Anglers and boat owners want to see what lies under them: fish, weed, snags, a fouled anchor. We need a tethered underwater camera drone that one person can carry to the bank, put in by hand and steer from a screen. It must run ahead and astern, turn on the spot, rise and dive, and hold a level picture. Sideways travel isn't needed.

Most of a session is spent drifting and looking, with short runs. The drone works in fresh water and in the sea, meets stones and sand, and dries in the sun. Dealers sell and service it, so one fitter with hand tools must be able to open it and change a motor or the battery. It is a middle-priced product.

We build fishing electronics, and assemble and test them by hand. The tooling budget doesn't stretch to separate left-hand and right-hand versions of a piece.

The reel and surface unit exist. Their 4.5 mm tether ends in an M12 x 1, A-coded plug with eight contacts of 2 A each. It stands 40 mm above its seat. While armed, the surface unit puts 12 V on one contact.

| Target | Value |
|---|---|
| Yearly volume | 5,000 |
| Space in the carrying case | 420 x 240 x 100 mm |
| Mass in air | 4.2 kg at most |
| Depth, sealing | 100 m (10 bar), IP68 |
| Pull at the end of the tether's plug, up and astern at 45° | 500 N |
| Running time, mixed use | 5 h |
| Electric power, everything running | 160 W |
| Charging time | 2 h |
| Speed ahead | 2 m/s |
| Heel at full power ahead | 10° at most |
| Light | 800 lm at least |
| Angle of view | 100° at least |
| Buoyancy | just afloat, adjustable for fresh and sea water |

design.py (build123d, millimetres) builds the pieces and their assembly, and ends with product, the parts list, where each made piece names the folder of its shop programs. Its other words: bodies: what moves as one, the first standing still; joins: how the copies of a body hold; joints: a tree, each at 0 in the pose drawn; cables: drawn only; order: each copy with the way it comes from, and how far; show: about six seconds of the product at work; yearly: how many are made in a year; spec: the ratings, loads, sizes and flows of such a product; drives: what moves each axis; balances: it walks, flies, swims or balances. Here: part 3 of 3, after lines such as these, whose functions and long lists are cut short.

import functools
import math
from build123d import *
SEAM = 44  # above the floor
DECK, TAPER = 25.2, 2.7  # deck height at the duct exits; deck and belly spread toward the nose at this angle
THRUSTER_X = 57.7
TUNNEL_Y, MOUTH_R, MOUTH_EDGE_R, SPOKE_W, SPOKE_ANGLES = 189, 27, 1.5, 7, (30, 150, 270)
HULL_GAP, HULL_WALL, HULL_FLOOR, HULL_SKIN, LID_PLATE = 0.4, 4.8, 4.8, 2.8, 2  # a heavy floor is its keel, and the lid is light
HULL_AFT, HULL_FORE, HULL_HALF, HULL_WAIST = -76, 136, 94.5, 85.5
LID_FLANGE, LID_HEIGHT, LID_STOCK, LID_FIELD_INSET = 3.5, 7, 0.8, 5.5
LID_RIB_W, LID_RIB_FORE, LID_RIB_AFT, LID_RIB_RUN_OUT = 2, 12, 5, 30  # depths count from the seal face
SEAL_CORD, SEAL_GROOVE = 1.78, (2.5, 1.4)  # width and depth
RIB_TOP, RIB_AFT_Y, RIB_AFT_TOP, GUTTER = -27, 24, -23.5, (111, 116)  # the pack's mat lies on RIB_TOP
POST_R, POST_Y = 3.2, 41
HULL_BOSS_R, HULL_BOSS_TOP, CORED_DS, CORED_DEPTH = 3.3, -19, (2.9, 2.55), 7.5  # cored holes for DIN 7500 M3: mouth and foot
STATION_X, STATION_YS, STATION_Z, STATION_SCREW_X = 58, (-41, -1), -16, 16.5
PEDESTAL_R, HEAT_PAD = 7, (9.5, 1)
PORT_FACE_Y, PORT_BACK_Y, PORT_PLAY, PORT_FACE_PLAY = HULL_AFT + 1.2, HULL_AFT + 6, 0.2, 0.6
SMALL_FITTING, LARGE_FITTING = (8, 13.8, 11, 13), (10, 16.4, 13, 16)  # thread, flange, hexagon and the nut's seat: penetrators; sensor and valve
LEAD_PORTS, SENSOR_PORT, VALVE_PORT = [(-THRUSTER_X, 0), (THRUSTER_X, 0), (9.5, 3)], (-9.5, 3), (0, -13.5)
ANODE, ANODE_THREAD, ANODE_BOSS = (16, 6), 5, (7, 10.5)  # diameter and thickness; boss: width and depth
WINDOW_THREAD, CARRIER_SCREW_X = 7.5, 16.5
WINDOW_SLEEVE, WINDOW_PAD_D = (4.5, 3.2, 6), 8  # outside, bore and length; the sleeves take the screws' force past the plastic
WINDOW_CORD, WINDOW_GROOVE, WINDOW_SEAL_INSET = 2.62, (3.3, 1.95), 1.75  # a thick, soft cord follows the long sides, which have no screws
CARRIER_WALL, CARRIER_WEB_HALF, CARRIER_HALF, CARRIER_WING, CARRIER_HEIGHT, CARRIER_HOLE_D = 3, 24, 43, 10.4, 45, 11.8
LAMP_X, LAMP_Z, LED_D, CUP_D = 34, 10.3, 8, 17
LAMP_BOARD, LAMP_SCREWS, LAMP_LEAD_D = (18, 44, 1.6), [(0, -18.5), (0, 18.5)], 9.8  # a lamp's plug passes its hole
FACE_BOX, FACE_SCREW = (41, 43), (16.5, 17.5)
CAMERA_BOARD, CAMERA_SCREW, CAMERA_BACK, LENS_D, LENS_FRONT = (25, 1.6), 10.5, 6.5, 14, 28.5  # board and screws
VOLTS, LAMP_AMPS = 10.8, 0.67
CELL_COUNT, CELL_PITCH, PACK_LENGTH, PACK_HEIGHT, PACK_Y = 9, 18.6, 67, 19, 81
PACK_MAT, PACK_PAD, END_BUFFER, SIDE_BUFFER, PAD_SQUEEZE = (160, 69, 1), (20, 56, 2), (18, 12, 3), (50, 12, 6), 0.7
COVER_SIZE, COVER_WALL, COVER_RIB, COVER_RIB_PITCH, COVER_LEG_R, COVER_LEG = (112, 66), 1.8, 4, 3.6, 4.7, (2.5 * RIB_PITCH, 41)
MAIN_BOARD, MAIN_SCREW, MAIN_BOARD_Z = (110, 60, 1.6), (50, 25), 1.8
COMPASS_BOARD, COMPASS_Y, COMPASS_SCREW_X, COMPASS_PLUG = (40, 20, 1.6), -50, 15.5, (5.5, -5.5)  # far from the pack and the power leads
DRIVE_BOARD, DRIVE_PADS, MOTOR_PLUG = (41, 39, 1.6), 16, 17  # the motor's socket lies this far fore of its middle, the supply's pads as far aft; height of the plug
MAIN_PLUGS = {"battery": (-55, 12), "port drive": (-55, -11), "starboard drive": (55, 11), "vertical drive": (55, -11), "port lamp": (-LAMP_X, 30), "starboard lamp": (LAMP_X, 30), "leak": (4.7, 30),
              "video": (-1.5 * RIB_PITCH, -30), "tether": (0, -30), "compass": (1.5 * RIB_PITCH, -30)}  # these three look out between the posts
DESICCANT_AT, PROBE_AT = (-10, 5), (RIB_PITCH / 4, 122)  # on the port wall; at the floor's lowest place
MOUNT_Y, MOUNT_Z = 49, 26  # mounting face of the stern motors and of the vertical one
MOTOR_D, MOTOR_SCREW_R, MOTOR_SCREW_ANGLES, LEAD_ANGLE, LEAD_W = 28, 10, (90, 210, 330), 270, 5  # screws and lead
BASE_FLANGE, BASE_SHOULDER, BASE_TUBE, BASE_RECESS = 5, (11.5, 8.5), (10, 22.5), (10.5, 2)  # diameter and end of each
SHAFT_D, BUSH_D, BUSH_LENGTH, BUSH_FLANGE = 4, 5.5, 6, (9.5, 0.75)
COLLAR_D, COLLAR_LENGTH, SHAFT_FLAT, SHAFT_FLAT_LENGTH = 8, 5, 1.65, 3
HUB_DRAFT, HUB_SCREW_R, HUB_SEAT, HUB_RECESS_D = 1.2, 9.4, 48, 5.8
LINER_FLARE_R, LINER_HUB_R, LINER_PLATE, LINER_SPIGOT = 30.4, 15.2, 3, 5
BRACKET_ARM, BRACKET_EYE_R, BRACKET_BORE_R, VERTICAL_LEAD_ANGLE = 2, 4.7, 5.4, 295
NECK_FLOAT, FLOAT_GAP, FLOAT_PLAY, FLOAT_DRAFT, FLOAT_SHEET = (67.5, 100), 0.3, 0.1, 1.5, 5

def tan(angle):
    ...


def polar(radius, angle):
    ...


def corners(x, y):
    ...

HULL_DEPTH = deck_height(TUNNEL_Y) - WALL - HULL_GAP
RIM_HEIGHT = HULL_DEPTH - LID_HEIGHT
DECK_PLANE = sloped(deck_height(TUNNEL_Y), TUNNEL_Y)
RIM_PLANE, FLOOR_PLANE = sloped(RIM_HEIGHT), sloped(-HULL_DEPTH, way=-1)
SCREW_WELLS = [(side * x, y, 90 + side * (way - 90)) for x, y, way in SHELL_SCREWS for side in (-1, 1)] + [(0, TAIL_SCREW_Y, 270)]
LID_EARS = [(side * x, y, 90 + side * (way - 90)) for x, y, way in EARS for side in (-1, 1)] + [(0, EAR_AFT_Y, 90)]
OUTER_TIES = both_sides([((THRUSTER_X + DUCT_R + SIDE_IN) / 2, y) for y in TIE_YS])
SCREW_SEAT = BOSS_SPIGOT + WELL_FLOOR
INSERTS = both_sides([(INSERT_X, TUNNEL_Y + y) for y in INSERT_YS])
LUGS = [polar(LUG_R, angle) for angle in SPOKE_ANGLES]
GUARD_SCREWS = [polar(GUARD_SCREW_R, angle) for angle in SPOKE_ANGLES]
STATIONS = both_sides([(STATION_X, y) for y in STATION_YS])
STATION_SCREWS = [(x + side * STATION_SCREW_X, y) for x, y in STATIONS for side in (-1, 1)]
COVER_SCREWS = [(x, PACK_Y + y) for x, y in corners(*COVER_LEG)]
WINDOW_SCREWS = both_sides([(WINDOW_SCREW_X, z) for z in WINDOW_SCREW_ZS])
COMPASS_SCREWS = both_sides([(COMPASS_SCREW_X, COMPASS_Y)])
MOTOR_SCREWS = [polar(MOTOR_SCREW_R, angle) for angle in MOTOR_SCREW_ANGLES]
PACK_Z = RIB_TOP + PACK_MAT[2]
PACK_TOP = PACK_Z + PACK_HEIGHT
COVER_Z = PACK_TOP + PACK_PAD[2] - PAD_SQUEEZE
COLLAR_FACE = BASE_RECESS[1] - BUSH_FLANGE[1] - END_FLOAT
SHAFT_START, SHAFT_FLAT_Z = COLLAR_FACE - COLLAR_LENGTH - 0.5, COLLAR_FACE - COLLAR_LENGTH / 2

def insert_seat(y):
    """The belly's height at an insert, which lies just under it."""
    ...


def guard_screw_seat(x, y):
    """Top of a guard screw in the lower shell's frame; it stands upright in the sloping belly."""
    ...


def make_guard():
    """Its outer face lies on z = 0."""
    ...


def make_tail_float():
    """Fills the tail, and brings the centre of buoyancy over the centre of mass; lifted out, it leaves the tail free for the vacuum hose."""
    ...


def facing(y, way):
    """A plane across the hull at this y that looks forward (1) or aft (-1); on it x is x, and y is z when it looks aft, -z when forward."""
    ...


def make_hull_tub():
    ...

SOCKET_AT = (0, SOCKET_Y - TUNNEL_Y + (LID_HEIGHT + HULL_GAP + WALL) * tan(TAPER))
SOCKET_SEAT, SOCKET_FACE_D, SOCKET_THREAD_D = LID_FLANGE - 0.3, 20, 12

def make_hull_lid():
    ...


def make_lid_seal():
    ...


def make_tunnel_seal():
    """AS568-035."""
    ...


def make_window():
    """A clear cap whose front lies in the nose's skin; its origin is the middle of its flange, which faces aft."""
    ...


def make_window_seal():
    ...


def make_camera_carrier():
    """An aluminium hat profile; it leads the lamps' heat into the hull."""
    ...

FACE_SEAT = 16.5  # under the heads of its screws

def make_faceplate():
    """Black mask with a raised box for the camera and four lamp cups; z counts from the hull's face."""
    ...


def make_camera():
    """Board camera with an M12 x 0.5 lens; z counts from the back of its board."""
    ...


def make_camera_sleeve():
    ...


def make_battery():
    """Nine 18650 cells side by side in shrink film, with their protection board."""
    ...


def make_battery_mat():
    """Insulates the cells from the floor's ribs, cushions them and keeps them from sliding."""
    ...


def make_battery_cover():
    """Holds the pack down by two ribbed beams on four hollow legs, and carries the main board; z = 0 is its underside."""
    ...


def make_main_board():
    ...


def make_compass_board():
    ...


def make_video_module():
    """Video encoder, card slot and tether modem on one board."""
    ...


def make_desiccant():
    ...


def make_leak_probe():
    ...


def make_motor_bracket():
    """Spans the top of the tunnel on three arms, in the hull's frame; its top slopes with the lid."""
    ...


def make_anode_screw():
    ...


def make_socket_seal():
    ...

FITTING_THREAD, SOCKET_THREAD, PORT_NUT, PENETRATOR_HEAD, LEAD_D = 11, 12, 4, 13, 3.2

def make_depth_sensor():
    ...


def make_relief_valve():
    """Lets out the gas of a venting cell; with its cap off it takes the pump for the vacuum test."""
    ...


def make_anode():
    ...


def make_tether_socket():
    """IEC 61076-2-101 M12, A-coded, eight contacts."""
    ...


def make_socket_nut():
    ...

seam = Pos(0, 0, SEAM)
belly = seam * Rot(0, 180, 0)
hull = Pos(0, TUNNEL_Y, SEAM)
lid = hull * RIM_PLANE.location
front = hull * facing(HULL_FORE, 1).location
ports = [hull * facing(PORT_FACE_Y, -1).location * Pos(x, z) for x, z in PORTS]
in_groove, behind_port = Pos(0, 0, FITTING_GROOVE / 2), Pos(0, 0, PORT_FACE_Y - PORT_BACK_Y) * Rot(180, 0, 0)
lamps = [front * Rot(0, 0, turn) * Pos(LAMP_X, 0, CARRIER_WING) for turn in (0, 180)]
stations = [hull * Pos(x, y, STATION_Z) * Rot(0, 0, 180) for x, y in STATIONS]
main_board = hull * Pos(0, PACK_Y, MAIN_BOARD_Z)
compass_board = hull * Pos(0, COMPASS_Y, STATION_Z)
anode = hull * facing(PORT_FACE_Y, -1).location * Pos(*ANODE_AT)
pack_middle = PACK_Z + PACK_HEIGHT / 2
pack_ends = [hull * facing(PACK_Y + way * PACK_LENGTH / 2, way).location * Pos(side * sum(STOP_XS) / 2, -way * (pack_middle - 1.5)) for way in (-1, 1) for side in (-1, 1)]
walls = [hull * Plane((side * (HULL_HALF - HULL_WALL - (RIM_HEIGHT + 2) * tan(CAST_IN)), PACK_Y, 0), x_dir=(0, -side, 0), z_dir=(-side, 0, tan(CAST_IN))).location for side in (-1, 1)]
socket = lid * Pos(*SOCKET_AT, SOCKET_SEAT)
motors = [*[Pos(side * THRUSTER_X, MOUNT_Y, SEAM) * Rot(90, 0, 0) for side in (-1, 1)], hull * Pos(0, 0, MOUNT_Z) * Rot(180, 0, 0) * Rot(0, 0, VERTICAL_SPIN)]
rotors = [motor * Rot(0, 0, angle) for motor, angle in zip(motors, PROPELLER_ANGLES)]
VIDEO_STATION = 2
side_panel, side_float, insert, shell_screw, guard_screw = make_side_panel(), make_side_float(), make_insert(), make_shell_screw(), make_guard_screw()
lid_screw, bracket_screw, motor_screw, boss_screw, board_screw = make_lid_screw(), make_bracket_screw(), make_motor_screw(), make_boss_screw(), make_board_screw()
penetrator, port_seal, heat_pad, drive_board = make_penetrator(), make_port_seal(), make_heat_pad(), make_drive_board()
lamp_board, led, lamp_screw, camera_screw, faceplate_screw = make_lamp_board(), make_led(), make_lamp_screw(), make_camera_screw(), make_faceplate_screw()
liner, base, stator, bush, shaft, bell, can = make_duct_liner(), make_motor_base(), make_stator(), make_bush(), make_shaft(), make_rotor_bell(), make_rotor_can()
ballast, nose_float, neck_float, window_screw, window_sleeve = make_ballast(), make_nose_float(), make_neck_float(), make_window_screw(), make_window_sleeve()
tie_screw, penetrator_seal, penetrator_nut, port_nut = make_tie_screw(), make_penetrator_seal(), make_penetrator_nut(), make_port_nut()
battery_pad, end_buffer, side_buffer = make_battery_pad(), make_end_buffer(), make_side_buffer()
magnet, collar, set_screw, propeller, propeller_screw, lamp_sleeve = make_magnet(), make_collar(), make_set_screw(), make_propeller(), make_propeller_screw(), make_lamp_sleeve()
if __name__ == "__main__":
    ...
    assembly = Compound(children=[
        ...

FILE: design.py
        *[place * nose_float for place in (belly, seam)],  # Nose float
        *[seam * Pos(x, 0, 0) * facing(NECK_FLOAT[0], 1).location * neck_float for x in (-THRUSTER_X, THRUSTER_X)],  # Neck float
        seam * make_tail_float(),  # Tail float-1
        *[belly * Pos(x, y, insert_seat(y)) * insert for x, y in INSERTS],  # Belly insert
        *[belly * Pos(x, y, SCREW_SEAT) * shell_screw for x, y, _ in SCREW_WELLS],  # Shell screw
        *[belly * Pos(x, y, SCREW_SEAT) * tie_screw for x, y in OUTER_TIES],  # Tie screw
        belly * DECK_PLANE.location * make_guard(),  # Guard-1
        *[belly * guard_screw_seat(x, y) * guard_screw for x, y in GUARD_SCREWS],  # Guard screw
        hull * make_hull_tub(),  # Hull tub-1
        lid * make_hull_lid(),  # Hull lid-1
        lid * Pos(0, 0, -SEAL_GROOVE[1] / 2) * make_lid_seal(),  # Lid seal-1
        lid * Pos(0, 0, -SEAL_GROOVE[1] / 2) * make_tunnel_seal(),  # Tunnel seal-1
        *[lid * Pos(x, y, LID_FLANGE) * lid_screw for x, y, _ in LID_EARS],  # Lid screw
        *[port * penetrator for port in ports[:3]],  # Penetrator
        *[port * in_groove * penetrator_seal for port in ports[:3]],  # Penetrator seal
        *[port * behind_port * penetrator_nut for port in ports[:3]],  # Penetrator nut
        ports[3] * make_depth_sensor(),  # Depth sensor-1
        ports[4] * make_relief_valve(),  # Relief valve-1
        *[port * in_groove * port_seal for port in ports[3:]],  # Port seal
        *[port * behind_port * port_nut for port in ports[3:]],  # Port nut
        anode * make_anode(),  # Anode-1
        anode * Pos(0, 0, ANODE[1]) * make_anode_screw(),  # Anode screw-1
        socket * make_tether_socket(),  # Tether socket-1
        socket * in_groove * make_socket_seal(),  # Socket seal-1
        lid * Pos(*SOCKET_AT, -LID_RIB_AFT) * Rot(180, 0, 0) * make_socket_nut(),  # Socket nut-1
        hull * Pos(0, HULL_FORE, 0) * make_window(),  # Window-1
        front * Pos(0, 0, WINDOW_GROOVE[1] / 2) * make_window_seal(),  # Window seal-1
        *[front * Pos(x, z) * window_sleeve for x, z in WINDOW_SCREWS],  # Window sleeve
        *[front * Pos(x, z, WINDOW_SLEEVE[2]) * window_screw for x, z in WINDOW_SCREWS],  # Window screw
        front * make_camera_carrier(),  # Camera carrier-1
        *[front * Pos(x, 0, CARRIER_WALL) * motor_screw for x in (-CARRIER_SCREW_X, CARRIER_SCREW_X)],  # Carrier screw
        *[lamp * Pos(0, 0, -1) * lamp_sleeve for lamp in lamps],  # Lamp sleeve
        front * Pos(0, 0, CARRIER_WALL + 0.5) * make_camera_sleeve(),  # Camera sleeve-1
        *[lamp * lamp_board for lamp in lamps],  # Lamp board
        *[lamp * Pos(0, y, LAMP_BOARD[2]) * led for lamp in lamps for y in (-LAMP_Z, LAMP_Z)],  # LED
        *[lamp * Pos(x, y, LAMP_BOARD[2]) * lamp_screw for lamp in lamps for x, y in LAMP_SCREWS],  # Lamp screw
        front * make_faceplate(),  # Faceplate-1
        *[front * Pos(x, y, FACE_SEAT) * faceplate_screw for x, y in corners(*FACE_SCREW)],  # Faceplate screw
        front * Pos(0, 0, CAMERA_BACK) * make_camera(),  # Camera-1
        *[front * Pos(x, y, CAMERA_BACK) * Rot(180, 0, 0) * camera_screw for x, y in corners(CAMERA_SCREW, CAMERA_SCREW)],  # Camera screw
        hull * Pos(0, PACK_Y, RIB_TOP) * make_battery_mat(),  # Battery mat-1
        hull * Pos(0, PACK_Y, PACK_Z) * make_battery(),  # Battery-1
        *[end * end_buffer for end in pack_ends],  # End buffer
        *[wall * Pos(0, pack_middle) * side_buffer for wall in walls],  # Side buffer
        *[hull * Pos(side * (COVER_LEG[0] - 2), PACK_Y, COVER_Z - PACK_PAD[2]) * battery_pad for side in (-1, 1)],  # Battery pad
        hull * Pos(0, PACK_Y, COVER_Z) * make_battery_cover(),  # Battery cover-1
        *[hull * Pos(x, y, HULL_BOSS_TOP + COVER_WALL) * boss_screw for x, y in COVER_SCREWS],  # Cover screw
        *[main_board * Pos(x, y) * insert for x, y in corners(*MAIN_SCREW)],  # Board insert
        main_board * make_main_board(),  # Main board-1
        *[main_board * Pos(x, y, MAIN_BOARD[2]) * board_screw for x, y in corners(*MAIN_SCREW)],  # Main board screw
        *[station * drive_board for k, station in enumerate(stations) if k != VIDEO_STATION],  # Drive board
        stations[VIDEO_STATION] * make_video_module(),  # Video module-1
        *[station * Pos(0, 0, -HEAT_PAD[1] - 0.1) * heat_pad for station in stations],  # Heat pad
        compass_board * make_compass_board(),  # Compass board-1

        *[hull * Pos(x, y, STATION_Z + DRIVE_BOARD[2]) * boss_screw for x, y in STATION_SCREWS + COMPASS_SCREWS],  # Board screw
        walls[0] * Pos(*DESICCANT_AT) * make_desiccant(),  # Desiccant-1
        hull * FLOOR_PLANE.offset(HULL_FLOOR).location * Pos(*PROBE_AT) * make_leak_probe(),  # Leak probe-1
        *[motor * liner for motor in motors[:2]],  # Duct liner
        hull * make_motor_bracket(),  # Motor bracket-1
        *[lid * Pos(x, y, LID_FLANGE + BRACKET_ARM) * bracket_screw for x, y in LUGS],  # Bracket screw
        *[motor * base for motor in motors],  # Motor base
        *[motor * Pos(x, y, -LINER_PLATE) * Rot(180, 0, 0) * motor_screw for motor in motors for x, y in MOTOR_SCREWS],  # Motor screw
        *[motor * Pos(0, 0, BASE_SHOULDER[1]) * stator for motor in motors],  # Stator
        *[motor * end * bush for motor in motors for end in (Pos(0, 0, BASE_TUBE[1]), Pos(0, 0, BASE_RECESS[1]) * Rot(180, 0, 0))],  # Bush
        *[rotor * shaft for rotor in rotors],  # Shaft
        *[rotor * bell for rotor in rotors],  # Rotor bell
        *[rotor * can for rotor in rotors],  # Rotor can
        *[rotor * Pos(0, 0, BASE_SHOULDER[1]) * magnet for rotor in rotors],  # Magnet
        *[rotor * Pos(0, 0, COLLAR_FACE - COLLAR_LENGTH) * collar for rotor in rotors],  # Collar
        *[rotor * Pos(SHAFT_FLAT + 3, 0, SHAFT_FLAT_Z) * Rot(0, 90, 0) * set_screw for rotor in rotors],  # Set screw
        *[rotor * propeller for rotor in rotors],  # Propeller
        *[rotor * Pos(x, 0, HUB_SEAT) * propeller_screw for rotor in rotors for x in (-HUB_SCREW_R, HUB_SCREW_R)],  # Propeller screw
    ])


# The product

THRUSTERS = ("port propeller", "starboard propeller", "vertical propeller")
AFT, AHEAD, ABOVE, BELOW = [0, -1, 0], [0, 1, 0], [0, 0, 1], [0, 0, -1]
ORANGE, BLACK, STEEL = "#f5791f plastic", "#1c1c1e plastic", "stainless steel"


def copies(name, count, group=0):
    return [f"{name}-{group * count + k + 1}" for k in range(count)]


def along(place, way=(0, 0, 1)):
    """A direction of this place, in the product's frame."""
    return [round(v, 5) for v in (place * Pos(way)).position - place.position]


def put(names, way=None, travel=30):
    step = {"put": [names] if isinstance(names, str) else names}
    return step | {"from": way, "travel": travel} if way else step


def made(folder, material, finish, **more):
    return {"folder": folder, "material": material, "finish": finish, **more}


def bought(name, material, finish, grams, *threads):
    return {"bought": name, "material": material, "finish": finish, "grams": grams, **({"threads": list(threads)} if threads else {})}


def thread(d, pitch, start, end, male=True):
    return {"male": male, "d": d, "pitch": pitch, "from": list(start), "to": list(end)}


def stainless(size):
    return {"bought": size, "material": "stainless steel 316", "finish": STEEL}


def nitrile(size):
    return {"bought": size, "material": "rubber NBR", "finish": "black rubber"}


def sealed(name, ring, way):
    """The O-ring goes into its groove first."""
    return {"group": f"{name} with its ring", "steps": [put(name), put(ring, way)]}


def port_steps(k):
    """A fitting goes in from astern without turning, and its nut draws it tight from inside."""
    return [put(f"@{PORT_FITTINGS[k]} with its ring", AFT, 12), put(PORT_NUTS[k], AHEAD, 8)]


def thruster_steps(k):
    """Rotor and motor of one thruster, each built aside."""
    n, out, back = k + 1, along(motors[k]), along(motors[k], (0, 0, -1))
    return [
        {"group": f"can {n}", "steps": [put(f"Rotor can-{n}"), put(f"Magnet-{n}", out, 25)]},
        {"group": f"rotor {n}", "steps": [put(f"Rotor bell-{n}"), put(f"Shaft-{n}", out, 45), put(f"@can {n}", back, 40)]},
        {"group": f"motor {n}", "steps": [put(f"Motor base-{n}"), put(f"Bush-{2 * k + 1}", out, 10), put(f"Bush-{2 * k + 2}", back, 10), put(f"Stator-{n}", out), put(f"@rotor {n}", out, 40),
                                         put(f"Collar-{n}", back, 10), put(f"Set screw-{n}", along(rotors[k], (1, 0, 0)), 15)]},
    ]


def motor_steps(k, holder):
    return [put(holder), put(f"@motor {k + 1}", along(motors[k]), 60), put(copies("Motor screw", 3, k), along(motors[k], (0, 0, -1)))]


def propeller_steps(k):
    return [put(f"Propeller-{k + 1}", along(motors[k]), 40), put(copies("Propeller screw", 2, k), along(motors[k]))]


def cable(d, colour, first, last, *points):
    """A cable through points in the hull's frame, with its direction at both ends."""
    spots = [Vector(p) for p in points]
    ways = [Vector(first), *[(b - a).normalized() + (c - b).normalized() for a, b, c in zip(spots, spots[1:], spots[2:])], Vector(last)]
    return {"d": d, "finish": f"{colour} rubber", "through": [["frame", [round(v, 2) for v in spot + hull.position], [round(v, 3) for v in way.normalized()]] for spot, way in zip(spots, ways)]}


def plug(name, depth=0):
    """Where a cable ends in its plug on the main board."""
    x, y = MAIN_PLUGS[name]
    return x, PACK_Y + y + depth, MAIN_BOARD_Z + MAIN_BOARD[2] + 3


def onto(station, end, aside=0):
    """The last two points of a cable that comes down on the fore (1) or aft (-1) end of a board: into a socket, or onto the supply's pads."""
    x, y = STATIONS[station]
    seat = 5 if station == VIDEO_STATION else MOTOR_PLUG / 2 if end > 0 else 0
    return [(x + aside, y + end * DRIVE_PADS, STATION_Z + DRIVE_BOARD[2] + seat + rise) for rise in (max(seat, 4), 0)]


def onto_compass(side):
    """The last two points of a cable that comes down into a socket of the compass board."""
    return [(side * COMPASS_PLUG[0], COMPASS_Y + COMPASS_PLUG[1], STATION_Z + COMPASS_BOARD[2] + rise) for rise in (9, 5)]


def through_port(x, z):
    """The straight run of a lead through its penetrator."""
    return [(x, PORT_FACE_Y + depth, z) for depth in (-PENETRATOR_HEAD - 1, 1 - PENETRATOR_HEAD, FITTING_THREAD - 1, FITTING_THREAD + 1)]


def stern_lead(side):
    x, start = side * THRUSTER_X, MOUNT_Y - TUNNEL_Y
    return cable(LEAD_D, "black", AHEAD, BELOW, (x, start - BASE_FLANGE - 1, -MOTOR_SCREW_R), (x, start + 12, -MOTOR_SCREW_R), (x, start + 26, -5), (x, start + 42, 0), *through_port(x, 0),
                 (x, -54, 3), (x, -44, 10), (x, -33, 12), *onto((side + 1) // 2, 1))


def vertical_lead():
    x, z = LEAD_PORTS[2]
    lid_top = lambda y: RIM_HEIGHT + y * tan(TAPER) + LID_FLANGE + LEAD_D / 2 + 0.15
    turn = (lid_top(-100) - z) / 2
    loop = [(x, -92 - reach, z + turn + rise) for rise, reach in (polar(turn, angle) for angle in range(0, 181, 45))]
    return cable(LEAD_D, "black", (*polar(1, VERTICAL_LEAD_ANGLE), 0), BELOW, (*polar(MOTOR_SCREW_R, VERTICAL_LEAD_ANGLE), MOUNT_Z - 2.8), (*polar(18, VERTICAL_LEAD_ANGLE), MOUNT_Z - 1), (*polar(26, VERTICAL_LEAD_ANGLE), lid_top(-24)),
                 (13, -36, lid_top(-36)), (13, -48, lid_top(-48)), (12, -70, lid_top(-70)), (x, -86, lid_top(-86)), *loop, *through_port(x, z),
                 (14, -50, z), (29, -30, z), (44, -13, 7), (49, -3, 12), (55, 8.5, 12), *onto(3, 1))


SMALL_THREAD, LARGE_THREAD = [thread(size[0], 1, (0, 0, 0), (0, 0, -FITTING_THREAD)) for size in (SMALL_FITTING, LARGE_FITTING)]
SMALL_NUT, LARGE_NUT = [thread(size[0], 1, (0, 0, 0), (0, 0, PORT_NUT), False) for size in (SMALL_FITTING, LARGE_FITTING)]
FORMING_SCREW = "thread-forming screw DIN 7500 C M3x8, pan head, A4"
SLEEVES = ["Lamp sleeve-1", "Lamp sleeve-2", "Camera sleeve-1"]
PORT_FITTINGS = [*copies("Penetrator", len(LEAD_PORTS)), "Depth sensor-1", "Relief valve-1"]
PORT_SEALS, PORT_NUTS = [copies(f"Penetrator {part}", len(LEAD_PORTS)) + copies(f"Port {part}", 2) for part in ("seal", "nut")]
RIGHT, LEFT = [1, 0, 0], [-1, 0, 0]
PLUG_LENGTH = 40  # the tether's plug, over the socket's seat
SOCKET_BACK = (socket * Pos(0, 0, -SOCKET_THREAD)).position - hull.position

product = {
    "name": "Tethered underwater camera drone with three thrusters",
    "yearly": 5000,
    # It swims: with leads, plugs and floats 3.72 kg on 3.75 litres, buoyed 4.7 above its centre of mass, which rights it with up to 0.17 N m.
    # The struts take back about 0.10 of each stern motor's 0.11 N m. Loose weights on the belly inserts trim it, for the sea with 100 g more
    "balances": True,
    "pieces": {
        "Lower shell": made("lower_shell", "ASA", ORANGE),
        "Upper shell": made("upper_shell", "ASA", ORANGE),
        "Side panel": made("side_panel", "ASA", BLACK),
        "Guard": made("guard", "ASA", ORANGE),
        # Rigid foams that bear 100 m: the side floats are PVC sheet of 130 kg/m3, the others polyurethane of 200
        "Side float": made("side_float", "foam", "pale yellow foam"),
        "Tail float": made("tail_float", "foam", "pale yellow foam"),
        "Nose float": made("nose_float", "foam", "pale yellow foam"),
        "Neck float": made("neck_float", "foam", "pale yellow foam"),
        "Ballast": made("ballast", "stainless steel 316", STEEL),
        "Hull tub": made("hull_tub", "aluminium A380", "#26282b paint"),
        "Hull lid": made("hull_lid", "aluminium A380", "#26282b paint"),
        "Window": made("window", "PC", "clear"),
        "Camera carrier": made("camera_carrier", "aluminium 6063-T6", "black anodised"),
        # Its four lamp cups have a mirror coat of aluminium
        "Faceplate": made("faceplate", "PC", "#2c2c30 plastic"),
        "Battery cover": made("battery_cover", "PC-ABS V0", "grey plastic"),
        "Battery mat": made("battery_mat", "rubber CR", "grey rubber"),
        "Battery pad": made("battery_pad", "foam", "dark grey foam"),
        "End buffer": made("end_buffer", "foam", "dark grey foam"),
        "Side buffer": made("side_buffer", "foam", "dark grey foam"),
        "Main board": made("main_board", "FR4", "green"),
        "Drive board": made("drive_board", "FR4", "green"),
        "Compass board": made("compass_board", "FR4", "green"),
        "Lamp board": made("lamp_board", "FR4", "white"),
        "Duct liner": made("duct_liner", "PC", BLACK),
        "Motor bracket": made("motor_bracket", "PC", BLACK),
        "Propeller": made("propeller", "PC", BLACK),
        "Motor base": made("motor_base", "aluminium 6061-T6", "black anodised"),
        "Rotor bell": made("rotor_bell", "aluminium 6061-T6", "black anodised"),
        "Rotor can": made("rotor_can", "stainless steel 430", STEEL),
        "Shaft": made("shaft", "stainless steel 316", STEEL),
        "Stator": bought("brushless motor stator 2212 with its winding of 9 coils, 400 KV, 12 V 8 A, epoxy coated, with potted lead", "copper on silicon steel", "copper", 26),
        "Magnet": bought("ring magnet 25 x 22.6 x 12, sintered N38SH, 12 poles, epoxy coated", "neodymium", "dark grey paint", 8),
        "Bush": bought("flanged plain bush 4 x 5.5 x 6, flange 9.5, plastic for use under water, bore F10 when pressed in", "filled PPS with solid lubricant", "grey plastic", 0.2),
        "Collar": bought("shaft collar DIN 705 A 4 x 8 x 5, A4", "stainless steel 316", STEEL, 1.4, thread(2.5, 0.45, (SHAFT_D / 2, 0, COLLAR_LENGTH / 2), (COLLAR_D / 2, 0, COLLAR_LENGTH / 2), False)),
        "Battery": bought("lithium-ion battery pack 3S3P 18650, 10.8 V 9 Ah, 30 A, with protection board, thermistor and XT30 lead", "lithium-ion cells", "blue plastic", 455),
        "Camera": bought("camera module 1/4 inch CMOS 1080p, M12 lens 120 degrees, 3.3 V 0.4 W", "FR4 and glass", BLACK, 12),
        "Video module": bought("video encoder and tether modem module with 32 GB card, 5 V 2.5 W", "FR4", "dark green plastic", 16),
        "LED": bought("white power LED 8 mm, 3 V 0.7 A, 320 lm", "silicone on copper", "#f2dc50 plastic", 0.5),
        "Heat pad": bought("thermal pad 9.5 x 9.5 x 1.2, 3 W/mK, self-adhesive", "silicone", "light blue rubber", 0.3),
        "Lamp sleeve": bought("silicone tube 10 x 8, cut to 15, as a grommet sleeve", "silicone", "light grey rubber", 0.5),
        "Camera sleeve": bought("silicone tube 12 x 10, cut to 10, as a grommet sleeve", "silicone", "light grey rubber", 0.4),
        "Desiccant": bought("silica gel sachet 3 g, self-adhesive", "silica gel", "white plastic", 3),
        "Leak probe": bought("sponge leak probe with lead, self-adhesive", "FR4", "light blue plastic", 0.6),
        "Penetrator": bought("potted cable penetrator M8 x 1, flange 13.8, 30 bar", "aluminium 6061-T6", "red anodised", 3.6, SMALL_THREAD),
        "Penetrator nut": bought("thin bulkhead nut M8x1, hexagon 11, 4 thick, aluminium", "aluminium 6061-T6", "red anodised", 0.6, SMALL_NUT),
        "Depth sensor": bought("depth and temperature sensor 30 bar, 3.3 V, I2C, M10 x 1", "aluminium 6061-T6", "red anodised", 6, LARGE_THREAD),
        "Relief valve": bought("pressure relief valve M10 x 1, opens at 0.7 bar inside, bears 30 bar outside, with vacuum test port", "aluminium 6061-T6", "black anodised", 6.5, LARGE_THREAD),
        "Port nut": bought("thin bulkhead nut M10x1, hexagon 13, 4 thick, aluminium", "aluminium 6061-T6", "red anodised", 0.7, LARGE_NUT),
        "Anode": bought("sacrificial zinc disc anode 16 x 6, hole 3.4", "zinc", "zinc", 8),
        # The tether's aramid is potted in its plug, whose coupling thread pulls on the socket's brass body
        "Tether socket": bought("circular connector M12 A, 8 contacts, panel socket, thread 12 long, 30 V 2 A, IP68 to 15 bar", "brass and PA6", BLACK, 16, thread(SOCKET_THREAD_D, 1, (0, 0, 0), (0, 0, -SOCKET_THREAD))),
        "Socket nut": bought("thin panel nut M12x1, hexagon 14, 2 thick, brass", "brass", "nickel", 1, thread(SOCKET_THREAD_D, 1, (0, 0, 0), (0, 0, 2), False)),
        "Lid seal": nitrile("O-ring 236.5 x 1.78, NBR 70, vulcanised from cord") | {"grams": 2.4},
        "Window seal": nitrile("O-ring AS568-153, 88.57 x 2.62, NBR 50, stretched 4% into its groove") | {"grams": 1.9},
        "Tunnel seal": nitrile("ORING 56.87x1.78"),
        "Penetrator seal": nitrile("ORING 9x1.5"),
        "Port seal": nitrile("ORING 11x1.5"),
        "Socket seal": nitrile("ORING 13x1.5"),
        "Belly insert": {"bought": "INSERT M3x4", "finish": "brass"},
        "Board insert": {"bought": "INSERT M3x4", "finish": "brass"},
        "Shell screw": stainless("TAPPING 2.9x13"),
        "Tie screw": stainless("TAPPING 2.2x9.5"),
        "Main board screw": stainless("ISO7045 M3x5"),
        "Camera screw": stainless("TAPPING 2.2x6.5"),
        "Guard screw": bought("thread-forming screw DIN 7500 M M3x8, countersunk, A4", "stainless steel 316", STEEL, 0.5, thread(3, -0.5, (0, 0, -1.65), (0, 0, -8))),
        "Cover screw": bought(FORMING_SCREW, "stainless steel 316", STEEL, 0.8, thread(3, -0.5, (0, 0, 0), (0, 0, -8))),
        "Board screw": bought(FORMING_SCREW, "stainless steel 316", STEEL, 0.8, thread(3, -0.5, (0, 0, 0), (0, 0, -8))),
        # Lid, bracket and window screws take 0.5 N m and clamp metal on metal; the window's plastic bears only its ring's force under their flanges
        "Lid screw": stainless("ISO10642 M3x8"),
        "Window sleeve": bought("round spacer M3 x 6, plain, bore 3.2, outside 4.5, A4", "stainless steel 316", STEEL, 0.4),
        "Window screw": bought("flanged button head socket screw ISO 7380-2 M3x12, A4", "stainless steel 316", STEEL, 0.9, thread(3, 0.5, (0, 0, 0), (0, 0, -12))),
        "Anode screw": stainless("ISO7380 M3x10"),
        "Carrier screw": stainless("ISO7380 M3x8"),
        "Faceplate screw": stainless("ISO7045 M2x16") | {"finish": "blackened steel"},
        "Lamp screw": stainless("ISO7045 M2x4"),
        # The thrusters' screws have a nylon locking patch, and those that bear on plastic take 0.12 N m
        "Bracket screw": bought("flanged button head socket screw ISO 7380-2 M3x10, A4", "stainless steel 316", STEEL, 0.8, thread(3, 0.5, (0, 0, 0), (0, 0, -10))),
        "Motor screw": stainless("ISO7380 M3x8"),
        "Propeller screw": stainless("ISO7045 M2.5x20"),
        "Set screw": stainless("ISO4026 M2.5x3"),
    },
    "bodies": {
        "frame": ["Lower shell-1"],
        **{name: [f"{piece}-{k + 1}" for piece in ("Shaft", "Rotor bell", "Rotor can", "Magnet", "Collar", "Set screw", "Propeller")] + copies("Propeller screw", 2, k) for k, name in enumerate(THRUSTERS)},
    },
    "joins": [
        # The knurled inserts are melted in with a hot tip
        *[[name, "Lower shell-1", "press"] for name in copies("Belly insert", len(INSERTS))],
        *[[name, "Battery cover-1", "press"] for name in copies("Board insert", 4)],
        *[[f"{piece}-{n}", f"Side panel-{n}", "glue"] for n in (1, 2) for piece in ("Side float", "Ballast")],
        *[[name, f"Lamp board-{k + 1}", "solder"] for k in (0, 1) for name in copies("LED", 2, k)],
        *[[name, "Camera carrier-1", "press"] for name in SLEEVES],
        *[[name, "Battery cover-1", "glue"] for name in copies("Battery pad", 2)],
        *[[name, "Battery-1", "glue"] for name in ("Battery mat-1", *copies("End buffer", 4))],
        *[[name, "Hull tub-1", "glue"] for name in ("Desiccant-1", "Leak probe-1", *copies("Side buffer", 2), *copies("Heat pad", len(STATIONS)))],
        *[[name, f"Motor base-{k + 1}", "press"] for k in range(3) for name in copies("Bush", 2, k)],
        *[[f"Stator-{n}", f"Motor base-{n}", "glue"] for n in (1, 2, 3)],
        *[[f"{piece}-{n}", f"Rotor bell-{n}", "press"] for n in (1, 2, 3) for piece in ("Shaft", "Rotor can")],
        *[[f"Magnet-{n}", f"Rotor can-{n}", "glue"] for n in (1, 2, 3)],
    ],
    "joints": [{"name": name, "type": "hinge", "on": "frame", "moves": name, "at": list((motor * Pos(0, 0, BASE_SHOULDER[1])).position), "axis": along(motor)} for name, motor in zip(THRUSTERS, motors)],
    # Direct drive, 400 rpm a volt: 0.024 N m an ampere, so 0.11 N m at 4.6 A and 0.19 at 8 A; 3,000 rpm on a pitch of 80 gives 2 m/s with half lost in slip
    "drives": [{"joint": name, "by": [f"Stator-{k + 1}", f"Rotor can-{k + 1}"], "rated": 0.11, "peak": 0.19, "speed": 18000, "brake": False} for k, name in enumerate(THRUSTERS)],
    # Rails: the pack's 10.8 V passes a 30 A fuse. Behind the main switch VBAT feeds the drives, 14 A rated, each through a 10 A fuse of its own.
    # By a shunt behind the 30 A fuse the controller measures the whole draw, and it throttles the drives together to hold this to 160 W.
    # Behind a 2.5 A fuse and a second switch SYS, 1.7 A at most, feeds the regulators for 5 V 1 A and 3.3 V 0.2 A, and two constant-current drivers, each of which gives a lamp 0.67 A and dims it.
    # Each motor: its own sensorless drive board, by a three-core lead through a penetrator to a keyed plug. The board takes VBAT, ground and a pulse signal, holds the winding to 8 A by a shunt, and stops on a stall or at 90 C.
    # Each motor comes with its penetrator potted on its lead, and a stern motor's passes through the middle of its liner. These and the tether socket's leads get their plugs' housings after they have passed their ports
    # No brakes or encoders. Gyroscope, accelerometer and compass have a board of their own aft, which passes the bus on to the depth sensor; the leak probe plugs into the main board.
    # The camera feeds the video module, which takes 5 V and a serial line from the main board and drives the tether's pair.
    # Of the socket's other contacts one works the switches, and two pairs charge the pack from a 12.6 V 4 A charger, through an ideal diode, to 95% in about 2.3 hours; the pack's own board watches its cells and their warmth.
    # Stop: both switches are on only while the surface unit sends 12 V down the tether, so its stop button or a pulled plug cuts every drive, wet or dry.
    # The controller opens the main switch too, on the pilot's lock, a lost link, a leak or a low pack.
    "cables": [
        stern_lead(-1), stern_lead(1), vertical_lead(),
        cable(5, "red", ABOVE, RIGHT, *[(-65 - reach, plug("battery")[1], PACK_TOP - 3.2 + rise) for reach, rise in (polar(16, angle) for angle in (0, 30, 60, 80))], plug("battery")),
        cable(3.6, "red", LEFT, BELOW, plug("port drive"), (-69, 61, 7), (-72, 41, 7), (-73, 15, 7), (-74, -20, 6), (-68, -44, 4), (-61, -54.5, -2), *onto(0, -1)),
        cable(3.6, "red", RIGHT, BELOW, plug("starboard drive"), (72, 86, 8), (78, 67, 10), (75, 41, 11), (74, 12, 9), (74, -20, 7), (68, -44, 4), (61, -54.5, -2), *onto(1, -1)),
        cable(3.6, "red", RIGHT, BELOW, plug("vertical drive"), (68, 63, 5.5), (71, 47, 5), (70, 15, 4.5), (67, -3, 4.5), (60.5, -14, -1), *onto(3, -1)),
        cable(2.5, "grey", AFT, BELOW, plug("video"), (plug("video")[0], POST_Y, 6), (-34, 27, 5), (-43, 18, 2), *onto(VIDEO_STATION, 1, 12)),
        cable(2, "white", AFT, BELOW, plug("compass"), (plug("compass")[0], POST_Y, 6), (33, 22, 2), (36, 0, -1), (27, -25, -2), (15, -43, -1.5), (8, -52, -1), *onto_compass(1)),
        cable(2, "white", AHEAD, BELOW, (SENSOR_PORT[0], PORT_FACE_Y + FITTING_THREAD, SENSOR_PORT[1]), *onto_compass(-1)),
        # The socket's two leads lie in loops, so that the lid can be held 120 above the tub while they are plugged in
        cable(2.5, "orange", BELOW, AHEAD, SOCKET_BACK + (2, -1, 0), (-0.5, -48, 7.7), (-7, -47.5, 4.5), (-16, -46.5, 4.8), (-22, -48.5, 6), (-24.5, -54.3, 7.8), (-22, -60, 9.5), (-15, -62.3, 10.5), (0, -62, 11), (15, -57, 11), (22, -43, 11), (27, -27, 11.5), (36, -7, 12), (34, 14, 11), (22, 29, 9),
              (8, 37, 7), (0, 47, plug("tether")[2]), plug("tether", 5)),
        cable(2, "yellow", BELOW, BELOW, SOCKET_BACK + (-2, 2, 0), (-3.5, -44.2, 9.7), (-8, -41, 7.7), (-19, -33, 9.5), (-33, -17, 12), (-38, 4, 13), (-43, 23, 15), (-55, 30, 15), (-64, 19, 14), (-58, 0, 11), (-49, -13, 4), *onto(VIDEO_STATION, -1, 12)),
        cable(1.2, "white", AFT, BELOW, (0, HULL_FORE + CAMERA_BACK, 0), (0, HULL_FORE - 5, 1), (-4, 121, 9), (-9, 108, 13.5), (-12, 82, 13.5), (-32, 60, 12), (-47, POST_Y, 10), (-56, 22, 4), *onto(VIDEO_STATION, 1)),
        *[cable(2, "white", AFT, AFT, (side * LAMP_X, HULL_FORE + CARRIER_WING, 0), (side * LAMP_X, HULL_FORE - 4, 0), (side * (LAMP_X + 2), 122, 4), plug(name)) for side, name in ((-1, "port lamp"), (1, "starboard lamp"))],
        cable(1.4, "blue", ABOVE, AFT, (*PROBE_AT, -HULL_DEPTH - PROBE_AT[1] * tan(TAPER) + HULL_FLOOR + 2), (*PROBE_AT, -1), plug("leak")),
    ],
    "order": [
        *[step for k in range(3) for step in thruster_steps(k)],
        *[{"group": f"stern thruster {k + 1}", "steps": motor_steps(k, f"Duct liner-{k + 1}") + propeller_steps(k)} for k in (0, 1)],
        {"group": "vertical drive", "steps": motor_steps(2, "Motor bracket-1")},
        *[{"group": f"lamp {k + 1}", "steps": [put(f"Lamp board-{k + 1}"), put(copies("LED", 2, k), AHEAD)]} for k in (0, 1)],
        *[{"group": f"panel {n}", "steps": [put(f"Side panel-{n}"), put(f"Ballast-{n}", way), put(f"Side float-{n}", way)]} for n, way in ((1, RIGHT), (2, LEFT))],
        {"group": "camera", "steps": [put("Faceplate-1"), put("Camera-1", AFT), put(copies("Camera screw", 4), AFT)]},
        {"group": "pack", "steps": [put("Battery-1"), put(copies("End buffer", 2), AFT), put(copies("End buffer", 2, 1), AHEAD), put("Battery mat-1", BELOW)]},
        {"group": "cover", "steps": [put("Battery cover-1"), put(copies("Board insert", 4), ABOVE), put(copies("Battery pad", 2), BELOW)]},
        *[sealed(name, ring, AHEAD) for name, ring in zip(PORT_FITTINGS, PORT_SEALS)],
        sealed("Tether socket-1", "Socket seal-1", along(lid, (0, 0, -1))), sealed("Window-1", "Window seal-1", AFT),
        {"group": "lid", "steps": [put("Hull lid-1"), put("@Tether socket-1 with its ring", along(lid)), put("Socket nut-1", along(lid, (0, 0, -1)))]},
        {"group": "tub", "steps": [
            put("Hull tub-1"), *port_steps(4), *port_steps(3),
            put(copies("Heat pad", 4), ABOVE, 70), put(["Side buffer-1", "Desiccant-1"], RIGHT), put("Side buffer-2", LEFT), put("Leak probe-1", ABOVE, 80),
            put("Camera carrier-1", AHEAD), put(copies("Carrier screw", 2), AHEAD), put(SLEEVES, AHEAD), put("@lamp 1", AHEAD), put("@lamp 2", AHEAD), put(copies("Lamp screw", 4), AHEAD), put("@camera", AHEAD), put(copies("Faceplate screw", 4), AHEAD),
            put("@Window-1 with its ring", AHEAD, 40), put(copies("Window sleeve", len(WINDOW_SCREWS)), AHEAD, 50), put(copies("Window screw", len(WINDOW_SCREWS)), AHEAD, 50)]},
        # The lower shell holds tub and thrusters while they are wired; the vertical drive lies over the open tail, on its lead, until the lid is shut
        put("Lower shell-1"), put(copies("Belly insert", len(INSERTS)), BELOW), put(copies("Nose float", 2), ABOVE, 80), put("@tub", ABOVE, 90),
        put("@stern thruster 1", ABOVE, 80), *port_steps(0), put("@stern thruster 2", ABOVE, 80), *port_steps(1), *port_steps(2),
        put([*copies("Drive board", 3), "Video module-1", "Compass board-1"], ABOVE, 70), put(copies("Board screw", len(STATION_SCREWS + COMPASS_SCREWS)), ABOVE, 70),
        put("@pack", ABOVE, 70), put("@cover", ABOVE, 70), put(copies("Cover screw", 4), ABOVE, 70), put("Main board-1", ABOVE, 50), put(copies("Main board screw", 4), ABOVE, 50),
        put(["Lid seal-1", "Tunnel seal-1"], along(lid)), put("@lid", along(lid)), put(copies("Lid screw", len(LID_EARS)), along(lid)),
        put("@vertical drive", ABOVE, 50), put(copies("Bracket screw", 3), along(lid)), *propeller_steps(2),
        # The closed hull is now tested by vacuum, with the hose in the empty tail. For service the floats lift out again, and then the hull with its thrusters
        put(["Tail float-1", *copies("Neck float", 2)], ABOVE, 60), {"put": ["Anode-1"], "path": [[0, -3, 0], [0, 0, 40]]}, put("Anode screw-1", AFT),
        put("@panel 1", ABOVE, 90), put("@panel 2", ABOVE, 90), put("Upper shell-1", ABOVE, 60), put(copies("Shell screw", len(SCREW_WELLS)) + copies("Tie screw", len(OUTER_TIES)), BELOW, 60),
        put("Guard-1", along(belly * DECK_PLANE.location)), put(copies("Guard screw", 3), BELOW),
    ],
    "show": [
        {"light": True, "seconds": 0.5},
        {"move": {THRUSTERS[2]: -900}, "seconds": 1.2},
        {"move": {THRUSTERS[0]: 1440, THRUSTERS[1]: 1440, THRUSTERS[2]: -1260}, "seconds": 2, "steady": True},
        {"move": {THRUSTERS[0]: 2160, THRUSTERS[1]: 720}, "seconds": 1.3},
        {"move": {THRUSTERS[0]: 2520, THRUSTERS[1]: 1080, THRUSTERS[2]: 0}, "seconds": 1.5},
    ],
    "spec": {
        "grams": 3500, "size": [None, None, 2 * SEAM], "volts": VOLTS, "watts": 160, "ip": 68, "run_hours": 5,
        # The tether's strength, at the end of its plug, and the water at 100 m, which presses from outside
        "loads": [{"on": "Tether socket-1", "newtons": 500, "way": [0, -0.7, 0.7], "at": [round(v, 1) for v in (socket * Pos(0, 0, PLUG_LENGTH)).position]}, {"in": "Hull tub-1", "bar": -10}],
    },
}
